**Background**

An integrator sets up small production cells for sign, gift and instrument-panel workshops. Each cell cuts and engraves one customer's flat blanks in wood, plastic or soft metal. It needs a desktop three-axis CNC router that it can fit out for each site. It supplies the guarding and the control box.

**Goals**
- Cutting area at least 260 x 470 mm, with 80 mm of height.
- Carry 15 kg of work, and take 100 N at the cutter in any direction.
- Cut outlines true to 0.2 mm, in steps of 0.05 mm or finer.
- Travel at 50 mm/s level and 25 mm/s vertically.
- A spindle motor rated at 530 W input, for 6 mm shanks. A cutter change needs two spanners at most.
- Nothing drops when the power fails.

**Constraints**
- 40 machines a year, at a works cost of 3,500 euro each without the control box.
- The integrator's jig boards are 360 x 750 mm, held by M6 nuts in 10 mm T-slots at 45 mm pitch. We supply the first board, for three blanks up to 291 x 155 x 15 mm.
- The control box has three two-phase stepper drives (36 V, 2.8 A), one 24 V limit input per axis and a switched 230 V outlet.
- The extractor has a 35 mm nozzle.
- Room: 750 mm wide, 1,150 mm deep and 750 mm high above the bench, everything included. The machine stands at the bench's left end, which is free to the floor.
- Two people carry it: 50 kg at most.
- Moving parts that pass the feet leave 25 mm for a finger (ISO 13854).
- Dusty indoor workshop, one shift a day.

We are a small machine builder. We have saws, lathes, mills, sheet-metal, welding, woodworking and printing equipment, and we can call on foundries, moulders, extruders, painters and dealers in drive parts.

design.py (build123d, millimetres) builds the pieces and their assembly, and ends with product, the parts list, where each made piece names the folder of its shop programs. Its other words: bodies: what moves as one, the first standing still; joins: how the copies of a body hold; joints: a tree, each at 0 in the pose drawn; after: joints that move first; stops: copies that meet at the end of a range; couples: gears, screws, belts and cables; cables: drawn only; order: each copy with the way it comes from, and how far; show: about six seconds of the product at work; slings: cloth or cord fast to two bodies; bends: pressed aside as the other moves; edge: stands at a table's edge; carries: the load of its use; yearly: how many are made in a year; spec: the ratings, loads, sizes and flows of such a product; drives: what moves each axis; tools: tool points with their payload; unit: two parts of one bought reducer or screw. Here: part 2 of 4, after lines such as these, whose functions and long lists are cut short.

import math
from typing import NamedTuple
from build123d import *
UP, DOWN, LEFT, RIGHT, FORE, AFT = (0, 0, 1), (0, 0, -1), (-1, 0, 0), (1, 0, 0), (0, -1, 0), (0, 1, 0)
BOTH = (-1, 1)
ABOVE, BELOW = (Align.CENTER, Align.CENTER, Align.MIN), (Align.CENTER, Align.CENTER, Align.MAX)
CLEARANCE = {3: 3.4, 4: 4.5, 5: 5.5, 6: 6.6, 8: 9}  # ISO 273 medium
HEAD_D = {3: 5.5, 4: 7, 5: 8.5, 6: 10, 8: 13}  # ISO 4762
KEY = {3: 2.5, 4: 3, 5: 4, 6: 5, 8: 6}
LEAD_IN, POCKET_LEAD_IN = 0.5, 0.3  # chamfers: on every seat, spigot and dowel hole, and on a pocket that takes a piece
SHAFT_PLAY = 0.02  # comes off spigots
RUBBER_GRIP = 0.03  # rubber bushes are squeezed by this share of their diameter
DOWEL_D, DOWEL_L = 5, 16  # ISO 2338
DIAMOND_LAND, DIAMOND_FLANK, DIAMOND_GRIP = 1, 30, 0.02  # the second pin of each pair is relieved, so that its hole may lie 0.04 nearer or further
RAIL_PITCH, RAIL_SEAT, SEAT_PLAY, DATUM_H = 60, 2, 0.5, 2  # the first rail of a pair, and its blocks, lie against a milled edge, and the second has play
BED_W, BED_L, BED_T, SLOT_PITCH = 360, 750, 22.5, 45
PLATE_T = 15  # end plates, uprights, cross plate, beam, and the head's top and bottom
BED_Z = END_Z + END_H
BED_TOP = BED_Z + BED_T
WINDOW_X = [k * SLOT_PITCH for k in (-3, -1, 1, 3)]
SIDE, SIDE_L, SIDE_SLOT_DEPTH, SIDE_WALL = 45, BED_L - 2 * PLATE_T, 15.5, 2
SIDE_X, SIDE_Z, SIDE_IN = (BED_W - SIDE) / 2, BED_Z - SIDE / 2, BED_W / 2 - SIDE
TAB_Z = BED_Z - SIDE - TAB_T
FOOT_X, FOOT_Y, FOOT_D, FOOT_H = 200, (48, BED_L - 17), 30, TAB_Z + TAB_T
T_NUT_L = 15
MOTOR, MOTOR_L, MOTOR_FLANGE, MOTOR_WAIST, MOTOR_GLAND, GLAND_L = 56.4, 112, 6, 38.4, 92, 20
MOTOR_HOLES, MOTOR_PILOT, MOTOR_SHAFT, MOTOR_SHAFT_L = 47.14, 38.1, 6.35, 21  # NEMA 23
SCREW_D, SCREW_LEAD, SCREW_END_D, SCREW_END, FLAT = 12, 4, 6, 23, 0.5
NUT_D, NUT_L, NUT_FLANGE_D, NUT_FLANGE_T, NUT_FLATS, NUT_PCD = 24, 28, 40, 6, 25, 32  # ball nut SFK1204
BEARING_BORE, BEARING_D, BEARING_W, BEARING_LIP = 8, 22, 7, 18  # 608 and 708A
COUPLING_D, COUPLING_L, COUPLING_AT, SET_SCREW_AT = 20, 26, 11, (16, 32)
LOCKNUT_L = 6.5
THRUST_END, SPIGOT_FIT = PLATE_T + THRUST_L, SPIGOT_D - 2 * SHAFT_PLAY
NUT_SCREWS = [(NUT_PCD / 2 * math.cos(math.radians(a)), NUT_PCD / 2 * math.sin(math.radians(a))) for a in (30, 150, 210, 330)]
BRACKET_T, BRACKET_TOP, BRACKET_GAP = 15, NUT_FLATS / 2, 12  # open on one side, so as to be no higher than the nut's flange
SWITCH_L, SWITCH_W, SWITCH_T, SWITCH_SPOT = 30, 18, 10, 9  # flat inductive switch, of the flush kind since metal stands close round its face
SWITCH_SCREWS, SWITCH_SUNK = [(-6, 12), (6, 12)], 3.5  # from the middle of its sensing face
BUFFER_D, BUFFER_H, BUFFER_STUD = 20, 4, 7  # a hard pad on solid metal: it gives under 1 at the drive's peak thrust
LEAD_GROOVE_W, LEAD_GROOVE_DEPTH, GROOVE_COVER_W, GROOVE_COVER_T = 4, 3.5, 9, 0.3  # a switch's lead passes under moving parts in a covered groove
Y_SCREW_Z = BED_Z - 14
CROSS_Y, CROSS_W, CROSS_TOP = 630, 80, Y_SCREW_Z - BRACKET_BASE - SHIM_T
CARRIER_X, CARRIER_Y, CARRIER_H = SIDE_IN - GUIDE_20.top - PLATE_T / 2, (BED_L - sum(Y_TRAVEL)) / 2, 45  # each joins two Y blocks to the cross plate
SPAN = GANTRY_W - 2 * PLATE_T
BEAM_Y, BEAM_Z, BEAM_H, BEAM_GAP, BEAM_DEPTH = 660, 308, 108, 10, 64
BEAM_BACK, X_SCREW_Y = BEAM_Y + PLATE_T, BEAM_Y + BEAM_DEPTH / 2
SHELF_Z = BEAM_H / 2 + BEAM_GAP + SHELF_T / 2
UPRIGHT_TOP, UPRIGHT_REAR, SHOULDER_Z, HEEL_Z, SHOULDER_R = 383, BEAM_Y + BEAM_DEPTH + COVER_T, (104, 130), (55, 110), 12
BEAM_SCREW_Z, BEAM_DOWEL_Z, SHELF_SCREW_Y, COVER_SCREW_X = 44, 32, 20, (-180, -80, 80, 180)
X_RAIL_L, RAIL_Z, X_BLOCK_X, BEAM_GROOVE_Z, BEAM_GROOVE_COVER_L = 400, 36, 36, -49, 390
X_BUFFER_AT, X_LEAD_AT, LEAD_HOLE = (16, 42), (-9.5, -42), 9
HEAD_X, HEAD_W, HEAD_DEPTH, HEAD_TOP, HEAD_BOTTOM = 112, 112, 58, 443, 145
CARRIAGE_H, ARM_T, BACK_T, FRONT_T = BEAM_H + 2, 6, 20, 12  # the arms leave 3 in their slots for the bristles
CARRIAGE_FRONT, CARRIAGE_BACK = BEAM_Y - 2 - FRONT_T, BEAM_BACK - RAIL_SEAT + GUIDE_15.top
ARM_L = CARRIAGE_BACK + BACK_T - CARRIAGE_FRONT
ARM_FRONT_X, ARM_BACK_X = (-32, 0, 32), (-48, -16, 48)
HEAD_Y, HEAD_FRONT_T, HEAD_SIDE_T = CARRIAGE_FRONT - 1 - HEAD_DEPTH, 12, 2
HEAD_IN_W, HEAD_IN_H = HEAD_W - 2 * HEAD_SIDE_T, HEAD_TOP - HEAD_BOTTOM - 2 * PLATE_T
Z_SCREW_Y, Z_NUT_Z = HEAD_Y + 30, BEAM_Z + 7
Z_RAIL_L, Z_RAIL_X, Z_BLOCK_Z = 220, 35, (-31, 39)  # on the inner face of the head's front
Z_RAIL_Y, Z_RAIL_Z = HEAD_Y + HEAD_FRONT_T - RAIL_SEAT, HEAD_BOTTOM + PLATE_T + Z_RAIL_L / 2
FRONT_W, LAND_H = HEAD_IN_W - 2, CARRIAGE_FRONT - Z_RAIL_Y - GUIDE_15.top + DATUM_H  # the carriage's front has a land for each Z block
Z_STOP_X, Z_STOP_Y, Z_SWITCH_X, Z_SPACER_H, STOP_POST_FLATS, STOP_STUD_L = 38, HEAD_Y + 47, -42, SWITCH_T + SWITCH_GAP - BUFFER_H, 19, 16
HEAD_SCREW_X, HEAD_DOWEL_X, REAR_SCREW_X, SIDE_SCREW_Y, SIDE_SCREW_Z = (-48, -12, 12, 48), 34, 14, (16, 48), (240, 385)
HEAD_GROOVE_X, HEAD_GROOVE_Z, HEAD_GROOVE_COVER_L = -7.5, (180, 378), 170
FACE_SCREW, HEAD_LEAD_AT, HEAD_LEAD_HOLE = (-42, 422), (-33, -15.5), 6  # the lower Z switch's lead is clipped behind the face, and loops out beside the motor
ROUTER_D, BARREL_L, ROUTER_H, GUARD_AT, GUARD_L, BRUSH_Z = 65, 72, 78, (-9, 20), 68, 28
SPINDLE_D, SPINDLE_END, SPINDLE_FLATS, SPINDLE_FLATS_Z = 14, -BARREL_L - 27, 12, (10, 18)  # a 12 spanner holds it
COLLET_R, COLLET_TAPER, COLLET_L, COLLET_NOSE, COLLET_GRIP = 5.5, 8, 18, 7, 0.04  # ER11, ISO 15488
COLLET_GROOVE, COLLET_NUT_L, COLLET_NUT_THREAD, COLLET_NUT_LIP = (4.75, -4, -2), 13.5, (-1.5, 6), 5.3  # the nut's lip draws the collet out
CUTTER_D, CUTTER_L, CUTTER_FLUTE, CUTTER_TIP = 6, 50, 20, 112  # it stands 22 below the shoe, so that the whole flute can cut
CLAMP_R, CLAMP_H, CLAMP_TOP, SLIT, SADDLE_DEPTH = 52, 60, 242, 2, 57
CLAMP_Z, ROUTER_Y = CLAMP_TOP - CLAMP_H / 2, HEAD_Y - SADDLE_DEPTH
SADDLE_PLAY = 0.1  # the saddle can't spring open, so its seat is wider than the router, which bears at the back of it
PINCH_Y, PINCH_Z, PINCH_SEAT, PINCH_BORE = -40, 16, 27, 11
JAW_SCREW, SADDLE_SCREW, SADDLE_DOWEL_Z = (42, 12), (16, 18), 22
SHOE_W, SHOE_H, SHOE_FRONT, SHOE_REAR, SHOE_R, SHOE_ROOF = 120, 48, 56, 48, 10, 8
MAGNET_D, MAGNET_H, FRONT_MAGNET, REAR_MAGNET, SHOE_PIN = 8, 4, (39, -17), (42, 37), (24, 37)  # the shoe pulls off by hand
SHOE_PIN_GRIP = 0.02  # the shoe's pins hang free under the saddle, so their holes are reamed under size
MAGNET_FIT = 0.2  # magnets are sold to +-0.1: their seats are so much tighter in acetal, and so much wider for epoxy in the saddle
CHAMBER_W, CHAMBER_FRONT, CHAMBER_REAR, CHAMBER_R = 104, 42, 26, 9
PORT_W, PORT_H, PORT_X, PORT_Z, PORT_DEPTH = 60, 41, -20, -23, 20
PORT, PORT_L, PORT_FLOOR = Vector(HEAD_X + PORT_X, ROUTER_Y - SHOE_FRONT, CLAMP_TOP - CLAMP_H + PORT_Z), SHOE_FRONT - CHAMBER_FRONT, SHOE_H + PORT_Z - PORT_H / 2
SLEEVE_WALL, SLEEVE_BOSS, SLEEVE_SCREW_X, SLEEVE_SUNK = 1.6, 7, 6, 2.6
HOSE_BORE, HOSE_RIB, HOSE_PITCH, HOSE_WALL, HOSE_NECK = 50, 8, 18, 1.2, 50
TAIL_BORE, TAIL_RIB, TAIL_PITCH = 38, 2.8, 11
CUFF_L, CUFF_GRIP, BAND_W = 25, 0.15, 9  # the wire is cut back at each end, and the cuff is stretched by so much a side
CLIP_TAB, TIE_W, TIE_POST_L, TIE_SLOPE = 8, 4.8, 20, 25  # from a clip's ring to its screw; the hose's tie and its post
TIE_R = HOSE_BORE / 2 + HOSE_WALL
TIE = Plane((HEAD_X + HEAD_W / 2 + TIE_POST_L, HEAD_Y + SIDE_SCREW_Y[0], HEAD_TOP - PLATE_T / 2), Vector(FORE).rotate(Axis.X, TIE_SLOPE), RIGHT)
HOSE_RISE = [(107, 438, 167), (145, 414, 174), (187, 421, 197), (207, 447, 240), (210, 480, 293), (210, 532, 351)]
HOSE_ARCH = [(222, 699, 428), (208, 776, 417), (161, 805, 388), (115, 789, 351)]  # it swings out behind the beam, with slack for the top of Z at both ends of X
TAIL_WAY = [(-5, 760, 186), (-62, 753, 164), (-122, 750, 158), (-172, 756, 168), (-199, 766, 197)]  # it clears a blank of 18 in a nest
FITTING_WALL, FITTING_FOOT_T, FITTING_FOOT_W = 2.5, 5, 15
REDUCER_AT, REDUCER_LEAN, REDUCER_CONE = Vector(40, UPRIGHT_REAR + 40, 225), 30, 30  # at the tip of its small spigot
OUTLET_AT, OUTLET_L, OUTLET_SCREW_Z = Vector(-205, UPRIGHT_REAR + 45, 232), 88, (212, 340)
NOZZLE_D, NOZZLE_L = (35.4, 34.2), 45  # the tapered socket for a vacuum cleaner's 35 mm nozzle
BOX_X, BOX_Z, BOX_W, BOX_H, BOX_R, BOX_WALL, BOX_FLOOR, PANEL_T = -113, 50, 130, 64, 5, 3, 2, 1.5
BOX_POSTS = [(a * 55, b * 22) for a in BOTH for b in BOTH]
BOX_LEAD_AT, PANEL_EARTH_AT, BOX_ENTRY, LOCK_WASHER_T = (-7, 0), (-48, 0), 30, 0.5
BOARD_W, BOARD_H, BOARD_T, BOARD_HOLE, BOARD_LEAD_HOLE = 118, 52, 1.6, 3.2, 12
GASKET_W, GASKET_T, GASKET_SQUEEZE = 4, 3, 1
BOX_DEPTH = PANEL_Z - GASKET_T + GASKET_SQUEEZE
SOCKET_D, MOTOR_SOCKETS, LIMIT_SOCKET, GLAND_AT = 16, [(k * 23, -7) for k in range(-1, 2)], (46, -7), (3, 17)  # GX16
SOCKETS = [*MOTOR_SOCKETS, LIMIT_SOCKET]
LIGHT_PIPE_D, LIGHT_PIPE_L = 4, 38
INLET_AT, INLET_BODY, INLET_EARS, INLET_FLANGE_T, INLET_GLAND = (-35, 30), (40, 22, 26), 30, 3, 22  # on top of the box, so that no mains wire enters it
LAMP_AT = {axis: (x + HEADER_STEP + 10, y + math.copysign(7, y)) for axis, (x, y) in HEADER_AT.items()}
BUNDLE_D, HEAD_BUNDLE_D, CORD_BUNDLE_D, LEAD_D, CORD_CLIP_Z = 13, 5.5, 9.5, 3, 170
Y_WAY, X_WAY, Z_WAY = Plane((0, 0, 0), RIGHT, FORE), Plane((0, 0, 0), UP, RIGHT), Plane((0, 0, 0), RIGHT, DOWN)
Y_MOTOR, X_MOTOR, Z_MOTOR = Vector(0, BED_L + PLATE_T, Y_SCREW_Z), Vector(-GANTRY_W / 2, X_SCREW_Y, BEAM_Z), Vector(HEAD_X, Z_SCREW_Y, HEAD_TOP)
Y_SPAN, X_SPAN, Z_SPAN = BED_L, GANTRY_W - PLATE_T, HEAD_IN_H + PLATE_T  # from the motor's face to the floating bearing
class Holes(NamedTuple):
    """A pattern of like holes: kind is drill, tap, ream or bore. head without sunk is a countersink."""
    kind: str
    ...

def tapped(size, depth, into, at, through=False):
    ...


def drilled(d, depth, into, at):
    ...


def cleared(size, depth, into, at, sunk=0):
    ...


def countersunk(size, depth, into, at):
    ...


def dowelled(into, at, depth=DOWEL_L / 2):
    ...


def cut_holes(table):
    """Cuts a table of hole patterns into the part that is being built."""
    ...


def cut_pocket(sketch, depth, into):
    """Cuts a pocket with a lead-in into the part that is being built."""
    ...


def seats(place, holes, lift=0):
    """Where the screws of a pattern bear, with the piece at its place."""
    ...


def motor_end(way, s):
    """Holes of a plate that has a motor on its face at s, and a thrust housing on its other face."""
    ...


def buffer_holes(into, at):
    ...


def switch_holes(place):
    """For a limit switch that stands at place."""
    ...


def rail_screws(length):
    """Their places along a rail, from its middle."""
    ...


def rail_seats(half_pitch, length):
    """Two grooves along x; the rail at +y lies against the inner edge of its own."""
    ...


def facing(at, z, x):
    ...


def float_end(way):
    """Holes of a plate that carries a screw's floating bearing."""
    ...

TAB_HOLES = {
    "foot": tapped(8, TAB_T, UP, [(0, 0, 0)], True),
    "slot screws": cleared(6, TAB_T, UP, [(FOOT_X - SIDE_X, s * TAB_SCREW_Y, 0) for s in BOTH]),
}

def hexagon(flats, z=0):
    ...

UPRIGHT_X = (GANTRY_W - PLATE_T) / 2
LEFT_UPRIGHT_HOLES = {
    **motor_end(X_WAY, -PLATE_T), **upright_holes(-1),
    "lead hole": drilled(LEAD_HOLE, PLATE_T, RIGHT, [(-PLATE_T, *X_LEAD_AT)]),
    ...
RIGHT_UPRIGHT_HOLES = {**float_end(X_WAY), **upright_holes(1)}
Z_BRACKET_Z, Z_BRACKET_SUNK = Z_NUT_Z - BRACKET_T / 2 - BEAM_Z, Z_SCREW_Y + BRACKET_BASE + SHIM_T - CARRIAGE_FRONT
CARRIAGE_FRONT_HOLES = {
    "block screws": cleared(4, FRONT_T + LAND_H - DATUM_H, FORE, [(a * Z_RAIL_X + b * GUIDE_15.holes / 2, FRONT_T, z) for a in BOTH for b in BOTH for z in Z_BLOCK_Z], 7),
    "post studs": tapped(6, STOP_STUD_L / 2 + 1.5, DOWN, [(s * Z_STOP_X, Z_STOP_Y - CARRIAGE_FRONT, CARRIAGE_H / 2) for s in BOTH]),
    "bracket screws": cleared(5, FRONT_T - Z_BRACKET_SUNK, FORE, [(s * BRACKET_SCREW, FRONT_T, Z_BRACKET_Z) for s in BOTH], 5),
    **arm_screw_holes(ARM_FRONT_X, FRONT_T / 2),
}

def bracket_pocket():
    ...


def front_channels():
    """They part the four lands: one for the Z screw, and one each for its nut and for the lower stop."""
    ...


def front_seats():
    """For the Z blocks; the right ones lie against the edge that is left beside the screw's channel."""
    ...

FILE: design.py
def make_carriage_front():
    with BuildPart() as front:
        with Locations((0, -LAND_H, 0)):
            Box(FRONT_W, FRONT_T + LAND_H, CARRIAGE_H, align=(Align.CENTER, Align.MIN, Align.CENTER))
        for channel in front_channels():
            extrude(channel, LAND_H, mode=Mode.SUBTRACT)
        extrude(front_seats(), -DATUM_H, mode=Mode.SUBTRACT)
        cut_pocket(bracket_pocket(), Z_BRACKET_SUNK, AFT)
        cut_holes(CARRIAGE_FRONT_HOLES)
    return front.part


ARM_HOLES = {
    "front screws": countersunk(4, ARM_T, DOWN, [(x, FRONT_T / 2, ARM_T) for x in ARM_FRONT_X]),
    "back screws": countersunk(4, ARM_T, DOWN, [(x, ARM_L - BACK_T / 2, ARM_T) for x in ARM_BACK_X]),
}


def make_carriage_arm():
    with BuildPart() as arm:
        Box(HEAD_W, ARM_L, ARM_T, align=(Align.CENTER, Align.MIN, Align.MIN))
        cut_holes(ARM_HOLES)
    return arm.part


# ================================================================ head
def z_switch(s, inner):
    """Its place on the inner face of the head's top or bottom, with the lead toward the Z screw."""
    return facing((Z_SWITCH_X, Z_STOP_Y - Z_SCREW_Y, inner), (0, 0, -s), (0, s, 0))


def head_end_holes(s, inner):
    """s is 1 for the top plate and -1 for the bottom one; inner is the height of its inner face. The origin is on the Z screw."""
    outer, front = inner + s * PLATE_T, HEAD_Y + HEAD_FRONT_T / 2 - Z_SCREW_Y
    return {
        "front screws": cleared(5, PLATE_T, (0, 0, -s), [(x, front, outer) for x in HEAD_SCREW_X], 5.5),
        "dowels": dowelled((0, 0, s), [(k * HEAD_DOWEL_X, front, inner) for k in BOTH], DOWEL_L / 2 + 0.5),
        "buffer": buffer_holes((0, 0, s), [(Z_STOP_X, Z_STOP_Y - Z_SCREW_Y, inner)]),
        "switch screws": switch_holes(z_switch(s, inner)),
        **{f"{end} screws": tapped(4, 8, (-k, 0, 0), [(k * HEAD_IN_W / 2, HEAD_Y + y - Z_SCREW_Y, (inner + outer) / 2) for y in SIDE_SCREW_Y]) for end, k in (("left", -1), ("right", 1))},
    }


HEAD_TOP_HOLES = {
    **motor_end(Z_WAY, 0), **head_end_holes(1, -PLATE_T),
    "rear screws": tapped(4, 9, FORE, [(s * REAR_SCREW_X, HEAD_Y + HEAD_DEPTH - Z_SCREW_Y, -PLATE_T / 2) for s in BOTH]),  # for a clip and the earth wire
    "lead hole": drilled(HEAD_LEAD_HOLE, PLATE_T, DOWN, [(*HEAD_LEAD_AT, 0)]),
}
HEAD_BOTTOM_HOLES = {**float_end(Z_WAY), **head_end_holes(-1, 0)}


def head_end(holes):
    with BuildPart() as plate:
        with Locations((0, HEAD_Y - Z_SCREW_Y, 0)):
            Box(HEAD_IN_W, HEAD_DEPTH, PLATE_T, align=(Align.CENTER, Align.MIN, Align.MAX))
        cut_holes(holes)
    return plate.part


def make_head_top():
    return head_end(HEAD_TOP_HOLES)


def make_head_bottom():
    return head_end(HEAD_BOTTOM_HOLES)


HEAD_Z = (HEAD_TOP + HEAD_BOTTOM) / 2
HEAD_FRONT_HOLES = {
    "saddle screws": cleared(5, HEAD_FRONT_T, FORE, [(a * SADDLE_SCREW[0], HEAD_FRONT_T, CLAMP_Z + b * SADDLE_SCREW[1] - HEAD_Z) for a in BOTH for b in BOTH], 5.5),
    "saddle dowels": Holes("ream", DOWEL_D, HEAD_FRONT_T, AFT, [(0, 0, CLAMP_Z + s * SADDLE_DOWEL_Z - HEAD_Z) for s in BOTH], True),
    "rail screws": tapped(4, HEAD_FRONT_T - RAIL_SEAT, FORE, [(s * Z_RAIL_X, Z_RAIL_Y - HEAD_Y, Z_RAIL_Z + z - HEAD_Z) for s in BOTH for z in rail_screws(Z_RAIL_L)], True),
    "clip screw": tapped(4, HEAD_FRONT_T, FORE, [(FACE_SCREW[0], HEAD_FRONT_T, FACE_SCREW[1] - HEAD_Z)], True),
    **{f"{end} screws": tapped(5, 12, (0, 0, -s), [(x, HEAD_FRONT_T / 2, s * HEAD_IN_H / 2) for x in HEAD_SCREW_X]) for end, s in (("bottom", -1), ("top", 1))},
    **{f"{end} dowels": dowelled((0, 0, -s), [(k * HEAD_DOWEL_X, HEAD_FRONT_T / 2, s * HEAD_IN_H / 2) for k in BOTH]) for end, s in (("bottom", -1), ("top", 1))},
    **{f"{end} screws": tapped(4, 8, (-s, 0, 0), [(s * HEAD_IN_W / 2, HEAD_FRONT_T / 2, z - HEAD_Z) for z in SIDE_SCREW_Z]) for end, s in (("left", -1), ("right", 1))},
}


def head_seats():
    return Plane((0, HEAD_FRONT_T, Z_RAIL_Z - HEAD_Z), UP, AFT) * rail_seats(Z_RAIL_X, Z_RAIL_L)


def head_groove():
    """For the lower Z switch's lead."""
    with BuildSketch(Plane.XZ.offset(-HEAD_FRONT_T)) as groove:
        with Locations((HEAD_GROOVE_X, sum(HEAD_GROOVE_Z) / 2 - HEAD_Z)):
            SlotOverall(HEAD_GROOVE_Z[1] - HEAD_GROOVE_Z[0], LEAD_GROOVE_W, rotation=90)
    return groove.sketch


def make_head_front():
    with BuildPart() as front:
        Box(HEAD_IN_W, HEAD_FRONT_T, HEAD_IN_H, align=(Align.CENTER, Align.MIN, Align.CENTER))
        extrude(head_seats(), RAIL_SEAT, dir=FORE, mode=Mode.SUBTRACT)
        extrude(head_groove(), LEAD_GROOVE_DEPTH, mode=Mode.SUBTRACT)
        cut_holes(HEAD_FRONT_HOLES)
    return front.part


HEAD_SIDE_HOLES = {"screws": cleared(4, HEAD_SIDE_T, DOWN, [(HEAD_FRONT_T / 2, z - HEAD_Z, HEAD_SIDE_T) for z in SIDE_SCREW_Z]
                                     + [(y, s * (HEAD_IN_H + PLATE_T) / 2, HEAD_SIDE_T) for s in BOTH for y in SIDE_SCREW_Y[::-1]])}


def make_head_side():
    with BuildPart() as side:
        with BuildSketch():
            RectangleRounded(HEAD_DEPTH, HEAD_TOP - HEAD_BOTTOM, 1, align=(Align.MIN, Align.CENTER))
        extrude(amount=HEAD_SIDE_T)
        cut_holes(HEAD_SIDE_HOLES)
    return side.part


def magnet_seats(fit, into, z, *points):
    return Holes("ream", MAGNET_D + fit, MAGNET_H, into, [(x, y, z) for x, y in points])


def pair(at):
    return [(s * at[0], at[1]) for s in BOTH]


SADDLE_HOLES = {
    "jaw screws": cleared(5, SADDLE_DEPTH, FORE, [(a * JAW_SCREW[0], SADDLE_DEPTH, b * JAW_SCREW[1]) for a in BOTH for b in BOTH], 12),
    "head screws": tapped(5, 11, FORE, [(a * SADDLE_SCREW[0], SADDLE_DEPTH, b * SADDLE_SCREW[1]) for a in BOTH for b in BOTH]),
    "dowels": dowelled(FORE, [(0, SADDLE_DEPTH, s * SADDLE_DOWEL_Z) for s in BOTH]),
    "shoe pins": Holes("ream", DOWEL_D - SHOE_PIN_GRIP, DOWEL_L / 2, UP, [(x, y, -CLAMP_H / 2) for x, y in pair(SHOE_PIN)]),
    "magnets": magnet_seats(MAGNET_FIT, UP, -CLAMP_H / 2, *pair(REAR_MAGNET)),
}


def make_saddle():
    """The black rear half of the router's clamp; the bore takes a 65 mm trim router, and is masked for the paint."""
    with BuildPart() as saddle:
        with BuildSketch():
            Rectangle(2 * CLAMP_R, SADDLE_DEPTH, align=(Align.CENTER, Align.MIN))
            with Locations((0, -SADDLE_PLAY / 2)):
                Circle((ROUTER_D + SADDLE_PLAY) / 2, mode=Mode.SUBTRACT)
        extrude(amount=CLAMP_H / 2, both=True)
        cut_holes(SADDLE_HOLES)
    return saddle.part


PINCH_OUT = 42  # the pinch screws' holes start clear of the jaw's round


def jaw_holes(s):
    return {
        "saddle screws": tapped(5, 17, FORE, [(s * JAW_SCREW[0], 0, k * JAW_SCREW[1]) for k in BOTH]),
        "pinch screws": Holes("drill", CLEARANCE[4], PINCH_OUT, (-s, 0, 0), [(s * PINCH_OUT, PINCH_Y, k * PINCH_Z) for k in BOTH], True, PINCH_BORE, PINCH_OUT - PINCH_SEAT),
        "magnet": magnet_seats(-MAGNET_FIT, UP, -CLAMP_H / 2, (s * FRONT_MAGNET[0], FRONT_MAGNET[1])),
    }


LEFT_JAW_HOLES, RIGHT_JAW_HOLES = jaw_holes(-1), jaw_holes(1)


def jaw(s, holes):
    with BuildPart() as quarter:
        with BuildSketch():
            Circle(CLAMP_R)
            Circle(ROUTER_D / 2, mode=Mode.SUBTRACT)
            with Locations((s * (SLIT + CLAMP_R) / 2, -CLAMP_R / 2)):
                Rectangle(CLAMP_R, CLAMP_R, mode=Mode.INTERSECT)
        extrude(amount=CLAMP_H / 2, both=True)
        cut_holes(holes)
    return quarter.part


def make_left_jaw():
    return jaw(-1, LEFT_JAW_HOLES)


def make_right_jaw():
    return jaw(1, RIGHT_JAW_HOLES)


SHOE_HOLES = {
    "pin holes": Holes("drill", DOWEL_D + 0.2, DOWEL_L / 2 + 1, DOWN, [(x, y, 0) for x, y in pair(SHOE_PIN)]),
    "magnets": magnet_seats(-MAGNET_FIT, DOWN, 0, *pair(REAR_MAGNET), *pair(FRONT_MAGNET)),
    "sleeve screws": Holes("drill", 3.2, PORT_FLOOR, UP, [(PORT_X + s * SLEEVE_SCREW_X, PORT_L / 2 - SHOE_FRONT, -SHOE_H) for s in BOTH], True, 6.5, SLEEVE_SUNK),
}


def shoe_chamber():
    with BuildSketch() as chamber:
        with Locations((0, (CHAMBER_REAR - CHAMBER_FRONT) / 2)):
            RectangleRounded(CHAMBER_W, CHAMBER_FRONT + CHAMBER_REAR, CHAMBER_R)
        Circle(ROUTER_D / 2 + 2)
    return chamber.sketch


def shoe_throat():
    with BuildSketch() as throat:
        Circle(ROUTER_D / 2 + 0.5)
    return throat.sketch


def shoe_port():
    """Takes the end of the hose, squeezed oval; it is as far round as the hose."""
    with BuildSketch(Plane.XZ.offset(SHOE_FRONT)) as port:
        with Locations((PORT_X, PORT_Z)):
            SlotOverall(PORT_W, PORT_H)
    return port.sketch


def make_dust_shoe():
    with BuildPart() as shoe:
        with BuildSketch():
            with Locations((0, (SHOE_REAR - SHOE_FRONT) / 2)):
                RectangleRounded(SHOE_W, SHOE_FRONT + SHOE_REAR, SHOE_R)
        extrude(amount=-SHOE_H)
        extrude(Plane.XY.offset(-SHOE_H) * shoe_chamber(), SHOE_H - SHOE_ROOF, mode=Mode.SUBTRACT)
        extrude(shoe_throat(), -SHOE_ROOF, mode=Mode.SUBTRACT)
        cut_pocket(shoe_port(), PORT_DEPTH, AFT)
        cut_holes(SHOE_HOLES)
    return shoe.part


# ================================================================ hose fittings
SLEEVE_INSET = HOSE_WALL - CUFF_GRIP
SLEEVE_BOTTOM = SLEEVE_INSET - PORT_H / 2
SLEEVE_HOLES = {"screws": Holes("drill", 2.3, SLEEVE_BOSS, UP, [(s * SLEEVE_SCREW_X, PORT_L / 2, SLEEVE_BOTTOM) for s in BOTH], True)}


def make_hose_sleeve():
    """Spreads the hose's cuff against the shoe's port; two screws from below pin the cuff and draw the sleeve down on it."""
    with BuildPart() as sleeve:
        with BuildSketch(Plane.XZ):
            SlotOverall(PORT_W - 2 * SLEEVE_INSET, PORT_H - 2 * SLEEVE_INSET)
        extrude(amount=-PORT_L)
        chamfer(sleeve.edges().group_by(Axis.Y)[0], LEAD_IN)
        with BuildSketch(Plane.XZ):
            SlotOverall(PORT_W - 2 * (SLEEVE_INSET + SLEEVE_WALL), PORT_H - 2 * (SLEEVE_INSET + SLEEVE_WALL))
            with Locations((0, SLEEVE_BOTTOM)):
                RectangleRounded(2 * SLEEVE_SCREW_X + 8, 2 * SLEEVE_BOSS, 2, mode=Mode.SUBTRACT)
        extrude(amount=-PORT_L, mode=Mode.SUBTRACT)
        cut_holes(SLEEVE_HOLES)
    return sleeve.part


TAIL_SPIGOT, HOSE_SPIGOT, HOSE_STOP = TAIL_BORE / 2 + CUFF_GRIP, HOSE_BORE / 2 + CUFF_GRIP, 2  # radii, and the shoulder that a hose is pushed against
REDUCER_L = 2 * CUFF_L + REDUCER_CONE
REDUCER_AXIS = Plane((0, 0, 0), Vector(RIGHT).rotate(Axis.Y, REDUCER_LEAN), Vector(UP).rotate(Axis.Y, REDUCER_LEAN))
REDUCER_BACK, OUTLET_BACK = UPRIGHT_REAR - REDUCER_AT.Y, UPRIGHT_REAR - OUTLET_AT.Y
REDUCER_HOLES = {"screws": cleared(4, FITTING_FOOT_T, FORE, [(COVER_SCREW_X[2] - REDUCER_AT.X, REDUCER_BACK + FITTING_FOOT_T, BEAM_Z + s * SHELF_Z - REDUCER_AT.Z) for s in BOTH])}
OUTLET_HOLES = {"screws": cleared(4, FITTING_FOOT_T, FORE, [(-UPRIGHT_X - OUTLET_AT.X, OUTLET_BACK + FITTING_FOOT_T, z - OUTLET_AT.Z) for z in OUTLET_SCREW_Z])}


def add_revolved(axis, points, mode=Mode.ADD):
    """Turns an outline of (radius, height) points about a plane's normal, in the part that is being built."""
    with BuildSketch(Plane.XZ) as section:
        Polygon((0, points[0][1]), *points, (0, points[-1][1]), align=None)
    revolve(axis * section.sketch, Axis(axis.origin, axis.z_dir), mode=mode)


def fitting_foot(holes):
    """A strip from one screw to the other, on the face that they go into."""
    (x, y, low), (_, _, high) = holes["screws"].at
    with BuildSketch(Plane.XZ.offset(FITTING_FOOT_T - y)) as foot:
        with Locations((x, (low + high) / 2)):
            SlotCenterToCenter(high - low, FITTING_FOOT_W, rotation=90)
    return foot.sketch


def tail_spigot():
    return [(TAIL_SPIGOT - 1, 0), (TAIL_SPIGOT, 2), (TAIL_SPIGOT, CUFF_L), (TAIL_SPIGOT + HOSE_STOP, CUFF_L)]


def make_hose_reducer():
    """Joins the two hoses, and is screwed to both shelves of the beam."""
    wide = REDUCER_L - CUFF_L
    with BuildPart() as reducer:
        add_revolved(REDUCER_AXIS, [*tail_spigot(), (HOSE_SPIGOT + HOSE_STOP, wide), (HOSE_SPIGOT, wide), (HOSE_SPIGOT, REDUCER_L - 2), (HOSE_SPIGOT - 1, REDUCER_L)])
        extrude(fitting_foot(REDUCER_HOLES), -FITTING_FOOT_T)
        with Locations(REDUCER_AXIS), Locations((0, REDUCER_BACK, REDUCER_L / 2)):
            with Locations((8, 0, 0)):
                Box(50, FITTING_FOOT_T, REDUCER_CONE, align=(Align.CENTER, Align.MIN, Align.CENTER))
            with GridLocations(24, 0, 2, 1):  # webs
                Box(FITTING_FOOT_T, -REDUCER_BACK, REDUCER_CONE - 2, align=(Align.CENTER, Align.MIN, Align.CENTER))
        add_revolved(REDUCER_AXIS, [(r - FITTING_WALL, z) for r, z in ((TAIL_SPIGOT, 0), (TAIL_SPIGOT, CUFF_L), (HOSE_SPIGOT, wide), (HOSE_SPIGOT, REDUCER_L))], Mode.SUBTRACT)
        cut_holes(REDUCER_HOLES)
    return reducer.part


def make_hose_outlet():
    """The extractor is plugged in from above; it is screwed to the rear edge of the left upright."""
    bore = TAIL_SPIGOT - FITTING_WALL
    with BuildPart() as outlet:
        add_revolved(Plane.XY, [*tail_spigot(), (TAIL_SPIGOT + HOSE_STOP, OUTLET_L)])
        extrude(fitting_foot(OUTLET_HOLES), -FITTING_FOOT_T)
        with Locations((OUTLET_HOLES["screws"].at[0][0], OUTLET_BACK, CUFF_L + 1)):  # web
            Box(2 * FITTING_FOOT_T, -OUTLET_BACK, OUTLET_L - CUFF_L - 2, align=(Align.CENTER, Align.MIN, Align.MIN))
        add_revolved(Plane.XY, [(bore, 0), (bore, OUTLET_L - NOZZLE_L), (NOZZLE_D[1] / 2, OUTLET_L - NOZZLE_L), (NOZZLE_D[0] / 2, OUTLET_L - 1), (NOZZLE_D[0] / 2 + 1, OUTLET_L)], Mode.SUBTRACT)
        cut_holes(OUTLET_HOLES)
    return outlet.part


# ================================================================ socket box
BOX_HOLES = {
    "posts": cleared(3, BOX_FLOOR, UP, [(x, y, 0) for x, y in BOX_POSTS]),
    "lead hole": drilled(LEAD_HOLE + 0.3, BOX_FLOOR, UP, [(*BOX_LEAD_AT, 0)]),
    "conduit fitting": drilled(20.5, BOX_WALL, RIGHT, [(-BOX_W / 2, 0, BOX_ENTRY)]),  # M20
    "inlet screws": cleared(3, BOX_WALL, AFT, [(INLET_AT[0], -BOX_H / 2, INLET_AT[1] + s * INLET_EARS / 2) for s in BOTH]),
}


def make_socket_box():
    """Holds the 24 V board and the motors' sockets; it is closed all round."""
    with BuildPart() as box:
        with BuildSketch():
            RectangleRounded(BOX_W, BOX_H, BOX_R)
        extrude(amount=BOX_DEPTH)
        with BuildSketch(Plane.XY.offset(BOX_FLOOR)):
            RectangleRounded(BOX_W - 2 * BOX_WALL, BOX_H - 2 * BOX_WALL, BOX_R - BOX_WALL)
        extrude(amount=BOX_DEPTH, mode=Mode.SUBTRACT)
        cut_holes(BOX_HOLES)
    return box.part


LID_HOLES = {
    "screws": cleared(3, PANEL_T, DOWN, [(x, y, PANEL_T) for x, y in BOX_POSTS]),
    "sockets": drilled(SOCKET_D + 0.2, PANEL_T, DOWN, [(x, y, PANEL_T) for x, y in SOCKETS]),
    "earth stud": cleared(4, PANEL_T, UP, [(*PANEL_EARTH_AT, 0)]),
    "lamps": drilled(LIGHT_PIPE_D + 0.2, PANEL_T, DOWN, [(x, y, PANEL_T) for x, y in LAMP_AT.values()]),
    "motor gland": drilled(12.5, PANEL_T, DOWN, [(*GLAND_AT, PANEL_T)]),  # M12
}


def make_socket_panel():
    with BuildPart() as panel:
        with BuildSketch():
            RectangleRounded(BOX_W, BOX_H, BOX_R)
        extrude(amount=PANEL_T)
        cut_holes(LID_HOLES)
    return panel.part


def make_panel_gasket():
    with BuildPart() as gasket:
        with BuildSketch():
            RectangleRounded(BOX_W, BOX_H, BOX_R)
            RectangleRounded(BOX_W - 2 * GASKET_W, BOX_H - 2 * GASKET_W, BOX_R - GASKET_W, mode=Mode.SUBTRACT)
        extrude(amount=GASKET_T)
    return gasket.part


def make_limit_board():
    """Wires each axis's two limit switches in series, and shows each loop on a lamp."""
    with BuildPart() as board:
        with BuildSketch():
            Rectangle(BOARD_W, BOARD_H)
            with Locations(*BOX_POSTS):
                Circle(BOARD_HOLE / 2, mode=Mode.SUBTRACT)
            with Locations(BOX_LEAD_AT):
                Circle(BOARD_LEAD_HOLE / 2, mode=Mode.SUBTRACT)
        extrude(amount=BOARD_T)
    return board.part


# ================================================================ bought parts
def turned(*steps):
    """A round part along z, from (diameter, from, to) steps."""
    with BuildPart() as part:
        for d, start, end in steps:
            with Locations((0, 0, start)):
                Cylinder(d / 2, end - start, align=ABOVE)
    return part.part


def make_ring(outer, inner, length):
    with BuildPart() as ring:
        with BuildSketch():
            Circle(outer / 2)
            Circle(inner / 2, mode=Mode.SUBTRACT)
        extrude(amount=length)
    return ring.part


def make_buffer(stud):
    return turned((6, -stud, 0), (BUFFER_D, 0, BUFFER_H))


def make_lead_bush(hole, length):
    """Lines a hole for leads; its flange lies on z = 0."""
    with BuildPart() as bush:
        add(turned(((1 + RUBBER_GRIP) * hole, -length, 0), (1.5 * hole, 0, 1.5)))
        Hole(hole / 2 - 1.2)
    return bush.part


def make_light_pipe():
    """Its head lies on z = 0, and is bonded and sealed to the panel with clear silicone."""
    return turned((LIGHT_PIPE_D, -LIGHT_PIPE_L, 0), (2 * LIGHT_PIPE_D, 0, 1))


def make_groove_cover(length):
    with BuildPart() as strip:
        Box(length, GROOVE_COVER_W, GROOVE_COVER_T, align=ABOVE)
    return strip.part


def make_tapping_screw():
    with BuildPart() as screw:
        add(turned((2.9, -7.2, 0), (5.5, 0, 2.4)))
        chamfer(screw.edges().group_by(Axis.Z)[-1], 0.9)
        with Locations((0, 0, -7.2)):
            Cone(0.3, 1.45, 2.3, align=BELOW)
    return screw.part


def make_cap_screw(size, length):
    with BuildPart() as screw:
        add(turned((size, -length, 0), (HEAD_D[size], 0, size)))
        chamfer(screw.edges().group_by(Axis.Z)[-1] + screw.edges().group_by(Axis.Z)[0], size / 10)
        extrude(hexagon(KEY[size], size), -0.55 * size, mode=Mode.SUBTRACT)
    return screw.part


def make_button_screw(size, length):
    with BuildPart() as screw:
        with BuildSketch(Plane.XZ):
            with BuildLine():
                Polyline((0.4 * size, 0.55 * size), (0, 0.55 * size), (0, -length), (size / 2, -length), (size / 2, 0), (0.95 * size, 0), (0.95 * size, 0.08 * size))
                RadiusArc((0.95 * size, 0.08 * size), (0.4 * size, 0.55 * size), -size)
            make_face()
        revolve(axis=Axis.Z)
        extrude(hexagon(KEY[size] - 0.5, 0.55 * size), -0.35 * size, mode=Mode.SUBTRACT)
    return screw.part


def make_countersunk_screw(size, length):
    with BuildPart() as screw:
        Cylinder(size / 2, length, align=BELOW)
        Cone(size / 2, 1.12 * size, 0.62 * size, align=BELOW)
        extrude(hexagon(KEY[size] - 0.5), -0.4 * size, mode=Mode.SUBTRACT)
    return screw.part


def make_set_screw(size, length):
    with BuildPart() as screw:
        Cylinder(size / 2, length, align=BELOW)
        extrude(hexagon(size / 2), -size / 2, mode=Mode.SUBTRACT)
    return screw.part


def make_nut(size, flats, height):
    with BuildPart() as nut:
        extrude(hexagon(flats), height)
        Hole(size / 2)
    return nut.part


def make_nylon_nut(size, flats):
    with BuildPart() as nut:
        extrude(hexagon(flats), 0.8 * size)
        Cylinder(flats / 2 - 0.2, size + 1, align=ABOVE)
        Hole(size / 2)
    return nut.part


def make_dowel():
    with BuildPart() as pin:
        Cylinder(DOWEL_D / 2, DOWEL_L, align=ABOVE)
        chamfer(pin.edges().filter_by(GeomType.CIRCLE), 0.5)
    return pin.part


def make_diamond_pin():
    """Its round shank is pressed in; its head bears only on two lands, toward +y and -y."""
    head = (DOWEL_D - SHAFT_PLAY) / 2
    half = [(DIAMOND_LAND / 2, -head), (DIAMOND_LAND / 2 + head * math.tan(math.radians(DIAMOND_FLANK)), 0), (DIAMOND_LAND / 2, head)]
    with BuildPart() as pin:
        add(turned((DOWEL_D + DIAMOND_GRIP, 0, DOWEL_L / 2), (2 * head, DOWEL_L / 2, DOWEL_L)))
        chamfer(pin.edges().group_by(Axis.Z)[0] + pin.edges().group_by(Axis.Z)[-1], LEAD_IN)
        with BuildSketch(Plane.XY.offset(DOWEL_L / 2)):
            Circle(DOWEL_D)
            Polygon(*half, *[(-x, -y) for x, y in half], align=None, mode=Mode.SUBTRACT)
        extrude(amount=DOWEL_L / 2, mode=Mode.SUBTRACT)
    return pin.part


def make_t_nut(size):
    """For the 10 mm slot; z = 0 bears under the lips, and it slides along y."""
    half = [(4.8, 4), (4.8, 0), (9, 0), (9, -2), (5, -6)]
    with BuildPart() as nut:
        with BuildSketch(Plane.XZ):
            Polygon(*[(-x, z) for x, z in half], *half[::-1], align=None)
        extrude(amount=T_NUT_L / 2, both=True)
        Hole(size / 2)
    return nut.part

def make_foot():
    with BuildPart() as foot:
        with BuildSketch(Plane.XZ):
            Polygon((0, 0), (FOOT_D / 2, 0), (FOOT_D / 2, 3), (FOOT_D / 2 - 2, 4.5), (6, 7), (5.5, 14), (4, 19), (4, FOOT_H), (0, FOOT_H), align=None)
        revolve(axis=Axis.Z)
        extrude(hexagon(11, 7), 6)
    return foot.part


def make_motor_case():
    """The face is at z = 0, the shaft points to +z and the cable gland to -y."""
    with BuildPart() as case:
        with BuildSketch():
            RectangleRounded(MOTOR, MOTOR, 3)
            with GridLocations(MOTOR_HOLES, MOTOR_HOLES, 2, 2):
                Circle(2.5, mode=Mode.SUBTRACT)
        extrude(amount=-MOTOR_FLANGE)
        with BuildSketch(Plane.XY.offset(-MOTOR_FLANGE)) as stack:
            Rectangle(MOTOR, MOTOR_WAIST)
            Rectangle(MOTOR_WAIST, MOTOR)
            fillet(stack.vertices(), 2.5)
        extrude(amount=MOTOR_FLANGE - MOTOR_L)
        Cylinder(MOTOR_PILOT / 2, 1.6, align=ABOVE)
        gland = Plane.XZ.offset(MOTOR / 2).shift_origin((0, -MOTOR / 2, -MOTOR_GLAND))
        extrude(gland * hexagon(15), 5)
        add(gland * turned((15, 5, GLAND_L - 4), (11, GLAND_L - 4, GLAND_L)))
        add(turned((MOTOR_SHAFT + 0.05, -70, 2)), mode=Mode.SUBTRACT)
    return case.part


def make_motor_shaft():
    with BuildPart() as shaft:
        add(turned((MOTOR_SHAFT, -69.9, MOTOR_SHAFT_L)))
        with Locations((0, FLAT - MOTOR_SHAFT / 2, MOTOR_SHAFT_L)):
            Box(MOTOR_SHAFT, 2, 15, align=(Align.CENTER, Align.MAX, Align.MAX), mode=Mode.SUBTRACT)
    return shaft.part


def make_coupling():
    """A flexible coupling with a set screw on each shaft's flat."""
    with BuildPart() as coupling:
        middle = COUPLING_AT + COUPLING_L / 2
        add(turned((COUPLING_D, COUPLING_AT, middle - 3), (COUPLING_D - 3, middle - 3, middle + 3), (COUPLING_D, middle + 3, COUPLING_AT + COUPLING_L)))
        add(turned((MOTOR_SHAFT, COUPLING_AT, SCREW_END - 1), (SCREW_END_D, SCREW_END - 1, COUPLING_AT + COUPLING_L)), mode=Mode.SUBTRACT)
        with BuildSketch(Plane.XZ):
            with Locations(*[(0, s) for s in SET_SCREW_AT]):
                Circle(2)
        extrude(amount=COUPLING_D, mode=Mode.SUBTRACT)
    return coupling.part


THREAD_AT, PAIR_AT = COUPLING_AT + COUPLING_L + 1, THRUST_END - 2 * BEARING_W


def make_ball_screw(span):
    """Rolled 12 x 4, bought with its ends ground for an 8 mm bearing pair and an M8 x 1 locknut."""
    with BuildPart() as screw:
        add(turned((SCREW_END_D, SCREW_END, THREAD_AT), (BEARING_BORE, THREAD_AT, THRUST_END), (SCREW_D, THRUST_END, span), (BEARING_BORE, span, span + BEARING_W + 2)))
        chamfer(screw.edges().group_by(Axis.Z)[-1] + screw.edges().group_by(Axis.Z)[0], LEAD_IN)
        with Locations((0, FLAT - SCREW_END_D / 2, SCREW_END)):
            Box(SCREW_END_D, 2, 13, align=(Align.CENTER, Align.MAX, Align.MIN), mode=Mode.SUBTRACT)
    return screw.part


NUT_HOLES = {"screws": cleared(3, NUT_FLANGE_T, UP, [(x, y, -NUT_FLANGE_T) for x, y in NUT_SCREWS])}


def make_ball_nut():
    with BuildPart() as nut:
        with BuildSketch():
            Circle(NUT_FLANGE_D / 2)
            Rectangle(NUT_FLANGE_D, NUT_FLATS, mode=Mode.INTERSECT)
        extrude(amount=-NUT_FLANGE_T)
        Cylinder((NUT_D - SHAFT_PLAY) / 2, NUT_L - NUT_FLANGE_T, align=ABOVE)
        Hole(SCREW_D / 2 + 0.03)
        cut_holes(NUT_HOLES)
    return nut.part


def make_locknut():
    with BuildPart() as nut:
        Cylinder(6, LOCKNUT_L, align=BELOW)
        extrude(hexagon(13, -LOCKNUT_L), LOCKNUT_L - 2)
        Hole(BEARING_BORE / 2)
    return nut.part


def make_inner_ring(width):
    return make_ring(12.5, BEARING_BORE, width)


def make_outer_ring(width):
    return make_ring(BEARING_D, 12.6, width)


def rail_section(guide, play=0):
    flank, high = guide.rail_w / 2, guide.rail_h
    half = [(flank, 0), (flank, high - 7.5), (flank - 2, high - 5.5), (flank - 2, high - 4), (flank, high - 2), (flank, high)]
    with BuildSketch(Plane.YZ) as section:
        Polygon(*half, *[(-y, z) for y, z in half[::-1]], align=None)
        if play:
            offset(amount=play, kind=Kind.INTERSECTION)
    return section.sketch


def rail_holes(guide, length):
    return {"screws": Holes("drill", guide.bolt_hole, guide.rail_h, DOWN, [(x, 0, guide.rail_h) for x in rail_screws(length)], True, guide.head, guide.sunk)}


def block_holes(guide):
    return {"screws": Holes("tap", guide.screw, guide.thread_l, DOWN, [(0, s * guide.holes / 2, guide.top) for s in BOTH], True)}


def make_rail(guide, length):
    with BuildPart() as rail:
        extrude(rail_section(guide), length / 2, both=True)
        cut_holes(rail_holes(guide, length))
    return rail.part


def make_rail_block(guide):
    with BuildPart() as block:
        with Locations((0, 0, guide.gap)):
            Box(guide.steel_l, guide.block_w, guide.top - guide.gap, align=ABOVE)
            Box(guide.block_l, guide.block_w - 1, guide.top - guide.gap - 1, align=ABOVE)
        extrude(rail_section(guide, 0.03), guide.block_l, both=True, mode=Mode.SUBTRACT)
        cut_holes(block_holes(guide))
    return block.part


SWITCH_HOLES = {"screws": Holes("drill", 3.2, SWITCH_T, DOWN, [(x, y, SWITCH_T) for x, y in SWITCH_SCREWS], True, 6.5, SWITCH_SUNK)}


def make_limit_switch():
    """It senses over its origin; its lead leaves toward +y."""
    with BuildPart() as switch:
        with BuildSketch():
            with Locations((0, SWITCH_L / 2 - SWITCH_SPOT)):
                RectangleRounded(SWITCH_W, SWITCH_L, 3)
        extrude(amount=SWITCH_T)
        cut_holes(SWITCH_HOLES)
    return switch.part


def make_router_housing():
    """The trim router's motor housing; z = 0 is the shoulder that stands on the clamp."""
    with BuildPart() as housing:
        with BuildSketch(Plane.XZ) as section:
            with BuildLine():
                Polyline((37, ROUTER_H), (0, ROUTER_H), (0, 0), (36, 0))
                ThreePointArc((36, 0), (40.5, 38), (37, ROUTER_H))
            make_face()
            fillet(section.vertices().group_by(Axis.Y)[-1].sort_by(Axis.X)[-1], 8)
        revolve(axis=Axis.Z)
        with Locations((12, 12, ROUTER_H)):  # speed dial housing
            Box(20, 22, 6)
        with Locations((-36, 0, 58)):  # switch
            Box(10, 16, 20)
        with Locations((0, 0, ROUTER_H - 22)), GridLocations(4.5, 72, 11, 2):  # cooling slots
            Box(2, 20, 24, align=ABOVE, mode=Mode.SUBTRACT)
        for s in BOTH:  # brush holders
            with Locations(Plane((0, s * 35, BRUSH_Z), z_dir=(0, s, 0))):
                Cylinder(8, 10, align=ABOVE, mode=Mode.SUBTRACT)
    return housing.part


def make_router_barrel():
    with BuildPart() as barrel:
        add(turned((ROUTER_D, -BARREL_L, 0), (32, -BARREL_L - 6, -BARREL_L)))
        chamfer(barrel.edges().filter_by(GeomType.CIRCLE).sort_by(SortBy.RADIUS)[-2:].sort_by(Axis.Z)[0], 2)
        add(turned((SPINDLE_D + 0.05, -BARREL_L - 6, -5)), mode=Mode.SUBTRACT)
    return barrel.part


def make_brush_cap():
    with BuildPart() as cap:
        Cylinder(8, 4, align=ABOVE)
        with Locations((0, 0, 4)):
            Box(1.6, 12, 3, mode=Mode.SUBTRACT)
    return cap.part


def make_cord_guard():
    with BuildPart() as guard:
        Cone(8.5, 6, GUARD_L, align=ABOVE)
        add(turned(*[(17 - 4 * k / 5, 6 + 12 * k, 9 + 12 * k) for k in range(5)]))
    return guard.part


def on_taper(z):
    """A point of the collet's cone; z counts from the spindle's end."""
    return COLLET_R - z * math.tan(math.radians(COLLET_TAPER)), z


COLLET_FACE = [(4.3, -COLLET_NOSE), (5.7, 2.4 - COLLET_NOSE)]  # the 30 degree nose, which the nut presses on


def make_router_spindle():
    with BuildPart() as spindle:
        add(turned((SPINDLE_D, SPINDLE_END, -5.1)))
        add_revolved(Plane.XY.offset(SPINDLE_END), [on_taper(0), on_taper(13), (on_taper(13)[0], 24)], Mode.SUBTRACT)
        with Locations((0, 0, SPINDLE_END + SPINDLE_FLATS_Z[0])), GridLocations(SPINDLE_FLATS + 4, 0, 2, 1):
            Box(4, SPINDLE_D, SPINDLE_FLATS_Z[1] - SPINDLE_FLATS_Z[0], align=ABOVE, mode=Mode.SUBTRACT)
    return spindle.part


def make_collet():
    groove, low, high = COLLET_GROOVE
    with BuildPart() as collet:
        add_revolved(Plane.XY, [*COLLET_FACE, (COLLET_FACE[1][0], low), (groove, low), (groove, high), on_taper(high), on_taper(COLLET_L - COLLET_NOSE)])
        Hole((CUTTER_D - COLLET_GRIP) / 2)
        with Locations((0, 0, -COLLET_NOSE)), PolarLocations(0, 2, angular_range=180):
            Box(SPINDLE_D, 0.6, COLLET_L - 3, align=ABOVE, mode=Mode.SUBTRACT)
    return collet.part


def make_collet_nut():
    (_, low, _), (start, top), room = COLLET_GROOVE, COLLET_NUT_THREAD, COLLET_FACE[1][0] + 0.2
    with BuildPart() as nut:
        extrude(hexagon(17), top - COLLET_NUT_L)
        Cylinder(9.5, top, align=ABOVE)
        add_revolved(Plane.XY, [(COLLET_FACE[0][0], top - COLLET_NUT_L), *COLLET_FACE, (room, COLLET_FACE[1][1]), (room, low + 0.3), (COLLET_NUT_LIP, low + 0.3), (COLLET_NUT_LIP, low + 1.2),
                                (SPINDLE_D / 2, start), (SPINDLE_D / 2, top)], Mode.SUBTRACT)
    return nut.part


def make_cutter():
    """Two straight flutes, each with its cutting edge and relief; it cuts turning clockwise, seen from the shank."""
    with BuildPart() as cutter:
        Cylinder(CUTTER_D / 2, CUTTER_L, align=ABOVE)
        with BuildSketch():
            with PolarLocations(0, 2):
                Polygon((-1.8, -3), (4, -4), (4, 0), (0.8, 0), align=None)
        extrude(amount=CUTTER_FLUTE, mode=Mode.SUBTRACT)
    return cutter.part


def hose_ring(plane, r, flat):
    """A section of a hose: round, or squeezed to two half circles that lie so far apart."""
    if flat < 0.5:
        return plane * Wire.make_circle(r)
    arcs = [[(s * (flat / 2 + r * math.cos(a)), s * r * math.sin(a)) for a in [math.pi * k / 10 for k in range(-5, 6)]] for s in (1, -1)]
    top, bottom = [[(s * flat * k / 6, s * -r) for k in (-2, 0, 2)] for s in (-1, 1)]
    points = arcs[0][5:] + top + arcs[1] + bottom + arcs[0][:5]
    return plane * Wire(Edge.make_spline([Vector(p) for p in points], periodic=True))


def ribbed(ways, bore, rib, pitch, oval=False):
    """A wire-ribbed hose of one bore along its ways, with a groove where they meet and a plain cuff at each end; oval squeezes its mouth to the shoe's port."""
    root, across, rings = bore / 2 + HOSE_WALL, Vector(RIGHT), []
    for way in ways:
        ribs = round(way.length / pitch)
        shares = [((k + share) / ribs, share == 0.5) for k in range(ribs) for share in (0.15, 0.5, 0.85)]
        for u, crest in [(0, False)] * (way is ways[0]) + shares + [(1, False)] * (way is ways[-1]):
            along = way % u
            across = (across - along * across.dot(along)).normalized()
            squeeze = max(1 - u * way.length / HOSE_NECK, 0) if oval and way is ways[0] else 0
            rings.append((Plane(way @ u, across, along), root + (PORT_H / 2 - root) * squeeze + crest * rib * (1 - 0.7 * squeeze), (PORT_W - PORT_H) * squeeze))
    rings[0] = (rings[0][0].offset(-PORT_L if oval else -CUFF_L), *rings[0][1:])
    rings[-1] = (rings[-1][0].offset(CUFF_L), *rings[-1][1:])
    outside, inside = [[hose_ring(plane, r - wall, flat) for plane, r, flat in rings] for wall in (0, HOSE_WALL)]
    return Solid(Shell([*Shell.make_loft(outside, True).faces(), *Shell.make_loft(inside, True).faces(), Face(outside[0], inside[:1]), Face(outside[-1], inside[-1:])]))


def make_hose():
    """About its mouth in the shoe's port."""
    tie, mouth = TIE.from_local_coords((0, TIE_R + CLIP_TAB, TIE_R + 1)), REDUCER_AT + REDUCER_AXIS.z_dir * REDUCER_L
    rise = Edge.make_spline([Vector(p) - PORT for p in (PORT, *HOSE_RISE, tie)], [Vector(FORE), -TIE.x_dir], scale=False)
    arch = Edge.make_spline([Vector(p) - PORT for p in (tie, *HOSE_ARCH, mouth)], [-TIE.x_dir, -REDUCER_AXIS.z_dir], scale=False)
    with BuildPart() as hose:
        add(ribbed([rise, arch], HOSE_BORE, HOSE_RIB, HOSE_PITCH, oval=True))
        with Locations(*SLEEVE_HOLES["screws"].at):  # pierced as it is fitted
            Cylinder(1.5, 4 * HOSE_WALL, mode=Mode.SUBTRACT)
    return hose.part


def make_tail_hose():
    """About the tip of the reducer's small spigot."""
    way = Edge.make_spline([Vector(p) - REDUCER_AT for p in (REDUCER_AT, *TAIL_WAY, OUTLET_AT)], [-REDUCER_AXIS.z_dir, Vector(UP)], scale=False)
    with BuildPart() as hose:
        add(ribbed([way], TAIL_BORE, TAIL_RIB, TAIL_PITCH))
    return hose.part


def make_hose_clamp(bore):
    """A worm-drive band round a cuff, with its screw toward +y."""
    r = bore / 2 + HOSE_WALL - CUFF_GRIP
    with BuildPart() as clamp:
        Cylinder(r + 0.7, BAND_W)
        worm = Plane((0, r + 4.2, 0), z_dir=RIGHT)
        add(worm * turned((8.4, -7, 7)))
        extrude(worm * hexagon(7, 7), 5)
        Cylinder(r, BAND_W, mode=Mode.SUBTRACT)
    return clamp.part


def make_brush_strip(s):
    """Self-adhesive."""
    with BuildPart() as strip:
        Box(SPAN - 2, 6, 0.6, align=(Align.CENTER, Align.MIN, Align.MIN))
        Box(SPAN - 2, 0.6, BEAM_GAP - 0.3, align=(Align.CENTER, Align.MIN, Align.MIN))
        with Locations((s * HEAD_X, 0, 0.6)):
            Box(HEAD_W + 1, 2, BEAM_GAP, align=ABOVE, mode=Mode.SUBTRACT)
    return strip.part


def make_p_clip(d, width=10):
    """Its screw is at the origin, and its ring runs along x."""
    with BuildPart() as clip:
        with BuildSketch(Plane.YZ):
            with Locations((-5, 0)):
                Rectangle(d / 2 + CLIP_TAB + 5, 1, align=Align.MIN)
            with Locations((d / 2 + CLIP_TAB, d / 2 + 1)):
                Circle(d / 2 + 0.9)
                Circle(d / 2, mode=Mode.SUBTRACT)
        extrude(amount=width / 2, both=True)
        Cylinder(5, 1, align=ABOVE)
        Hole(2.2)
    return clip.part


def make_post(length, stud, size=3, flats=5.5):
    """A hexagon spacer, male below and female above."""
    with BuildPart() as post:
        extrude(hexagon(flats), length)
        Cylinder(size / 2, stud, align=BELOW)
        add(turned((size, length - 2 * size, length)), mode=Mode.SUBTRACT)
    return post.part


def make_socket(pins):
    """GX16, keyed; its flange lies on z = 0."""
    with BuildPart() as socket:
        add(turned((SOCKET_D, -9, 0), (19, 0, 2), (SOCKET_D, 2, 7)))
        add(turned((12.8, -2, 7)), mode=Mode.SUBTRACT)
        with Locations((0, 6.4, -2)):
            Cylinder(1, 9, align=ABOVE)
        with Locations((0, 0, -13)), PolarLocations(3.5, pins, start_angle=90 + 180 / pins):
            Cylinder(0.75, 18, align=ABOVE)
    return socket.part


INLET_HOLES = {"screws": cleared(3, INLET_FLANGE_T, DOWN, [(0, s * INLET_EARS / 2, INLET_FLANGE_T) for s in BOTH])}


def make_inlet():
    """A sealed housing on z = 0. Its gland, which grips the cord, points to -x; the control box's lead is latched on from +x, and no wall lead fits there."""
    length, width, height = INLET_BODY
    axis = Plane((-length / 2, 0, height / 2), UP, LEFT)
    with BuildPart() as inlet:
        with BuildSketch():
            SlotCenterToCenter(INLET_EARS, 9, rotation=90)
        extrude(amount=INLET_FLANGE_T)
        Box(*INLET_BODY, align=ABOVE)
        extrude(axis * hexagon(19), 4)
        add(axis * turned((19, 4, INLET_GLAND)))
        add(axis * turned((CORD_BUNDLE_D, 0, INLET_GLAND)), mode=Mode.SUBTRACT)
        with BuildSketch(axis.offset(-length)) as well:
            Rectangle(width - 3, width - 3)
            chamfer(well.vertices().sort_by(Axis.X)[0], 4)
            with GridLocations(8, 8, 2, 2):
                Circle(1.25, mode=Mode.SUBTRACT)
        extrude(amount=12, mode=Mode.SUBTRACT)
        cut_holes(INLET_HOLES)
    return inlet.part


def make_gland(thread, flats, body, length, bore):
    with BuildPart() as gland:
        add(turned((thread, -8, 0), (body, 0, length)))
        extrude(hexagon(flats), 3.5)
        Hole(bore / 2)
    return gland.part


# ================================================================ places
Y_DRIVE, X_DRIVE, Z_DRIVE = DRIVES = [Pos(at) * way.location for at, way in ((Y_MOTOR, Y_WAY), (X_MOTOR, X_WAY), (Z_MOTOR, Z_WAY))]
ROTORS = [Y_DRIVE * Rot(0, 0, 180), X_DRIVE, Z_DRIVE]  # each stands with its set screws toward the open side
MOTORS = [Y_DRIVE * Rot(0, 0, -90), X_DRIVE * Rot(0, 0, -90), Z_DRIVE]
FLOATS = [drive * Pos(0, 0, span) for drive, span in zip(DRIVES, (Y_SPAN, X_SPAN, Z_SPAN))]
FLOAT_CAPS = [at * Rot(0, 180, 0) for at in FLOATS]
THRUSTS, THRUST_CAPS = [drive * Pos(0, 0, PLATE_T) for drive in DRIVES], [drive * Pos(0, 0, THRUST_END) for drive in DRIVES]
NUTS = [drive * Pos(0, 0, s) for drive, s in zip(DRIVES, (Y_MOTOR.Y - CROSS_Y - BRACKET_T / 2, HEAD_X - X_MOTOR.X, HEAD_TOP - Z_NUT_Z))]

FRONT_PLATE, REAR_PLATE, MOTOR_PLATE = Pos(0, PLATE_T, Y_SCREW_Z), Pos(0, BED_L - PLATE_T, Y_SCREW_Z), Pos(Y_MOTOR)
SIDES = [Pos(s * SIDE_X, PLATE_T, SIDE_Z) * Rot(0, 90 + 90 * s, 0) for s in BOTH]
BEDS = [Pos(s * BED_W / 4, (1 + s) * BED_L / 2, BED_Z + BED_T / 2) * Rot(0, 0, 90 + 90 * s) for s in BOTH]
CORNERS = [Pos(-SIDE_IN, PLATE_T, SIDE_Z), Pos(SIDE_IN, PLATE_T, SIDE_Z) * Rot(0, 180, 0)]
TABS = [Pos(s * FOOT_X, y, TAB_Z) * Rot(0, 0, 90 + 90 * s) for s in BOTH for y in FOOT_Y]
TAB_SCREWS = [p for at in TABS for p in seats(at, TAB_HOLES["slot screws"])]
SLOT_TAB_SCREWS, PLATE_TAB_SCREWS = [[p for p in TAB_SCREWS if (p.position.Y < PLATE_T + SIDE_L) == in_slot] for in_slot in (True, False)]
BED_SCREWS = [(x, y) for y in (PLATE_T / 2, BED_L - PLATE_T / 2) for x in WINDOW_X]
JIG = Pos(0, 0, BED_TOP)
Y_RAILS = [facing((s * SIDE_IN, BED_L / 2, SIDE_Z), (-s, 0, 0), AFT) for s in BOTH]
CARRIERS = [Pos(s * CARRIER_X, CARRIER_Y, CROSS_TOP) * Rot(0, 0, 90 + 90 * s) for s in BOTH]
CROSS = Pos(0, CROSS_Y, CROSS_TOP)
LEFT_UPRIGHT, RIGHT_UPRIGHT = [Pos(s * SPAN / 2, X_SCREW_Y, BEAM_Z) for s in BOTH]
UPRIGHTS = [(LEFT_UPRIGHT, LEFT_UPRIGHT_HOLES), (RIGHT_UPRIGHT, RIGHT_UPRIGHT_HOLES)]
BEAM = Pos(0, BEAM_BACK, BEAM_Z)
RAILS = [facing((0, BEAM_BACK - RAIL_SEAT, BEAM_Z + s * RAIL_Z), AFT, RIGHT) for s in BOTH]
COVER = facing((0, BEAM_Y + BEAM_DEPTH, BEAM_Z), AFT, RIGHT)
BACK, FRONT = Pos(HEAD_X, CARRIAGE_BACK, BEAM_Z), Pos(HEAD_X, CARRIAGE_FRONT, BEAM_Z)
ARMS = [Pos(HEAD_X, CARRIAGE_FRONT, BEAM_Z + s * CARRIAGE_H / 2) * Rot(0, 90 - 90 * s, 0) for s in BOTH]
Z_RAILS = [facing((HEAD_X + s * Z_RAIL_X, Z_RAIL_Y, Z_RAIL_Z), AFT, UP) for s in BOTH]
TOP, BOTTOM, FACE = Pos(Z_MOTOR), Pos(HEAD_X, Z_SCREW_Y, HEAD_BOTTOM + PLATE_T), Pos(HEAD_X, HEAD_Y, HEAD_Z)
HEAD_ENDS = [(BOTTOM, HEAD_BOTTOM_HOLES), (TOP, HEAD_TOP_HOLES)]
Z_STOPS = [seats(at, holes["buffer"])[0] for at, holes in HEAD_ENDS]
HEAD_SIDES = [facing((HEAD_X + x, HEAD_Y, HEAD_Z), RIGHT, AFT) for x in (-HEAD_W / 2, HEAD_IN_W / 2)]
CLAMP, ROUTER, SHOE = Pos(HEAD_X, ROUTER_Y, CLAMP_Z), Pos(HEAD_X, ROUTER_Y, CLAMP_TOP), Pos(HEAD_X, ROUTER_Y, CLAMP_TOP - CLAMP_H)
PINCH_HEADS, PINCH_NUTS = [seats(CLAMP, holes["pinch screws"]) for holes in (LEFT_JAW_HOLES, RIGHT_JAW_HOLES)]
MAGNET_SEATS = [(CLAMP, SADDLE_HOLES["magnets"]), (CLAMP, LEFT_JAW_HOLES["magnet"]), (CLAMP, RIGHT_JAW_HOLES["magnet"]), (SHOE, SHOE_HOLES["magnets"])]
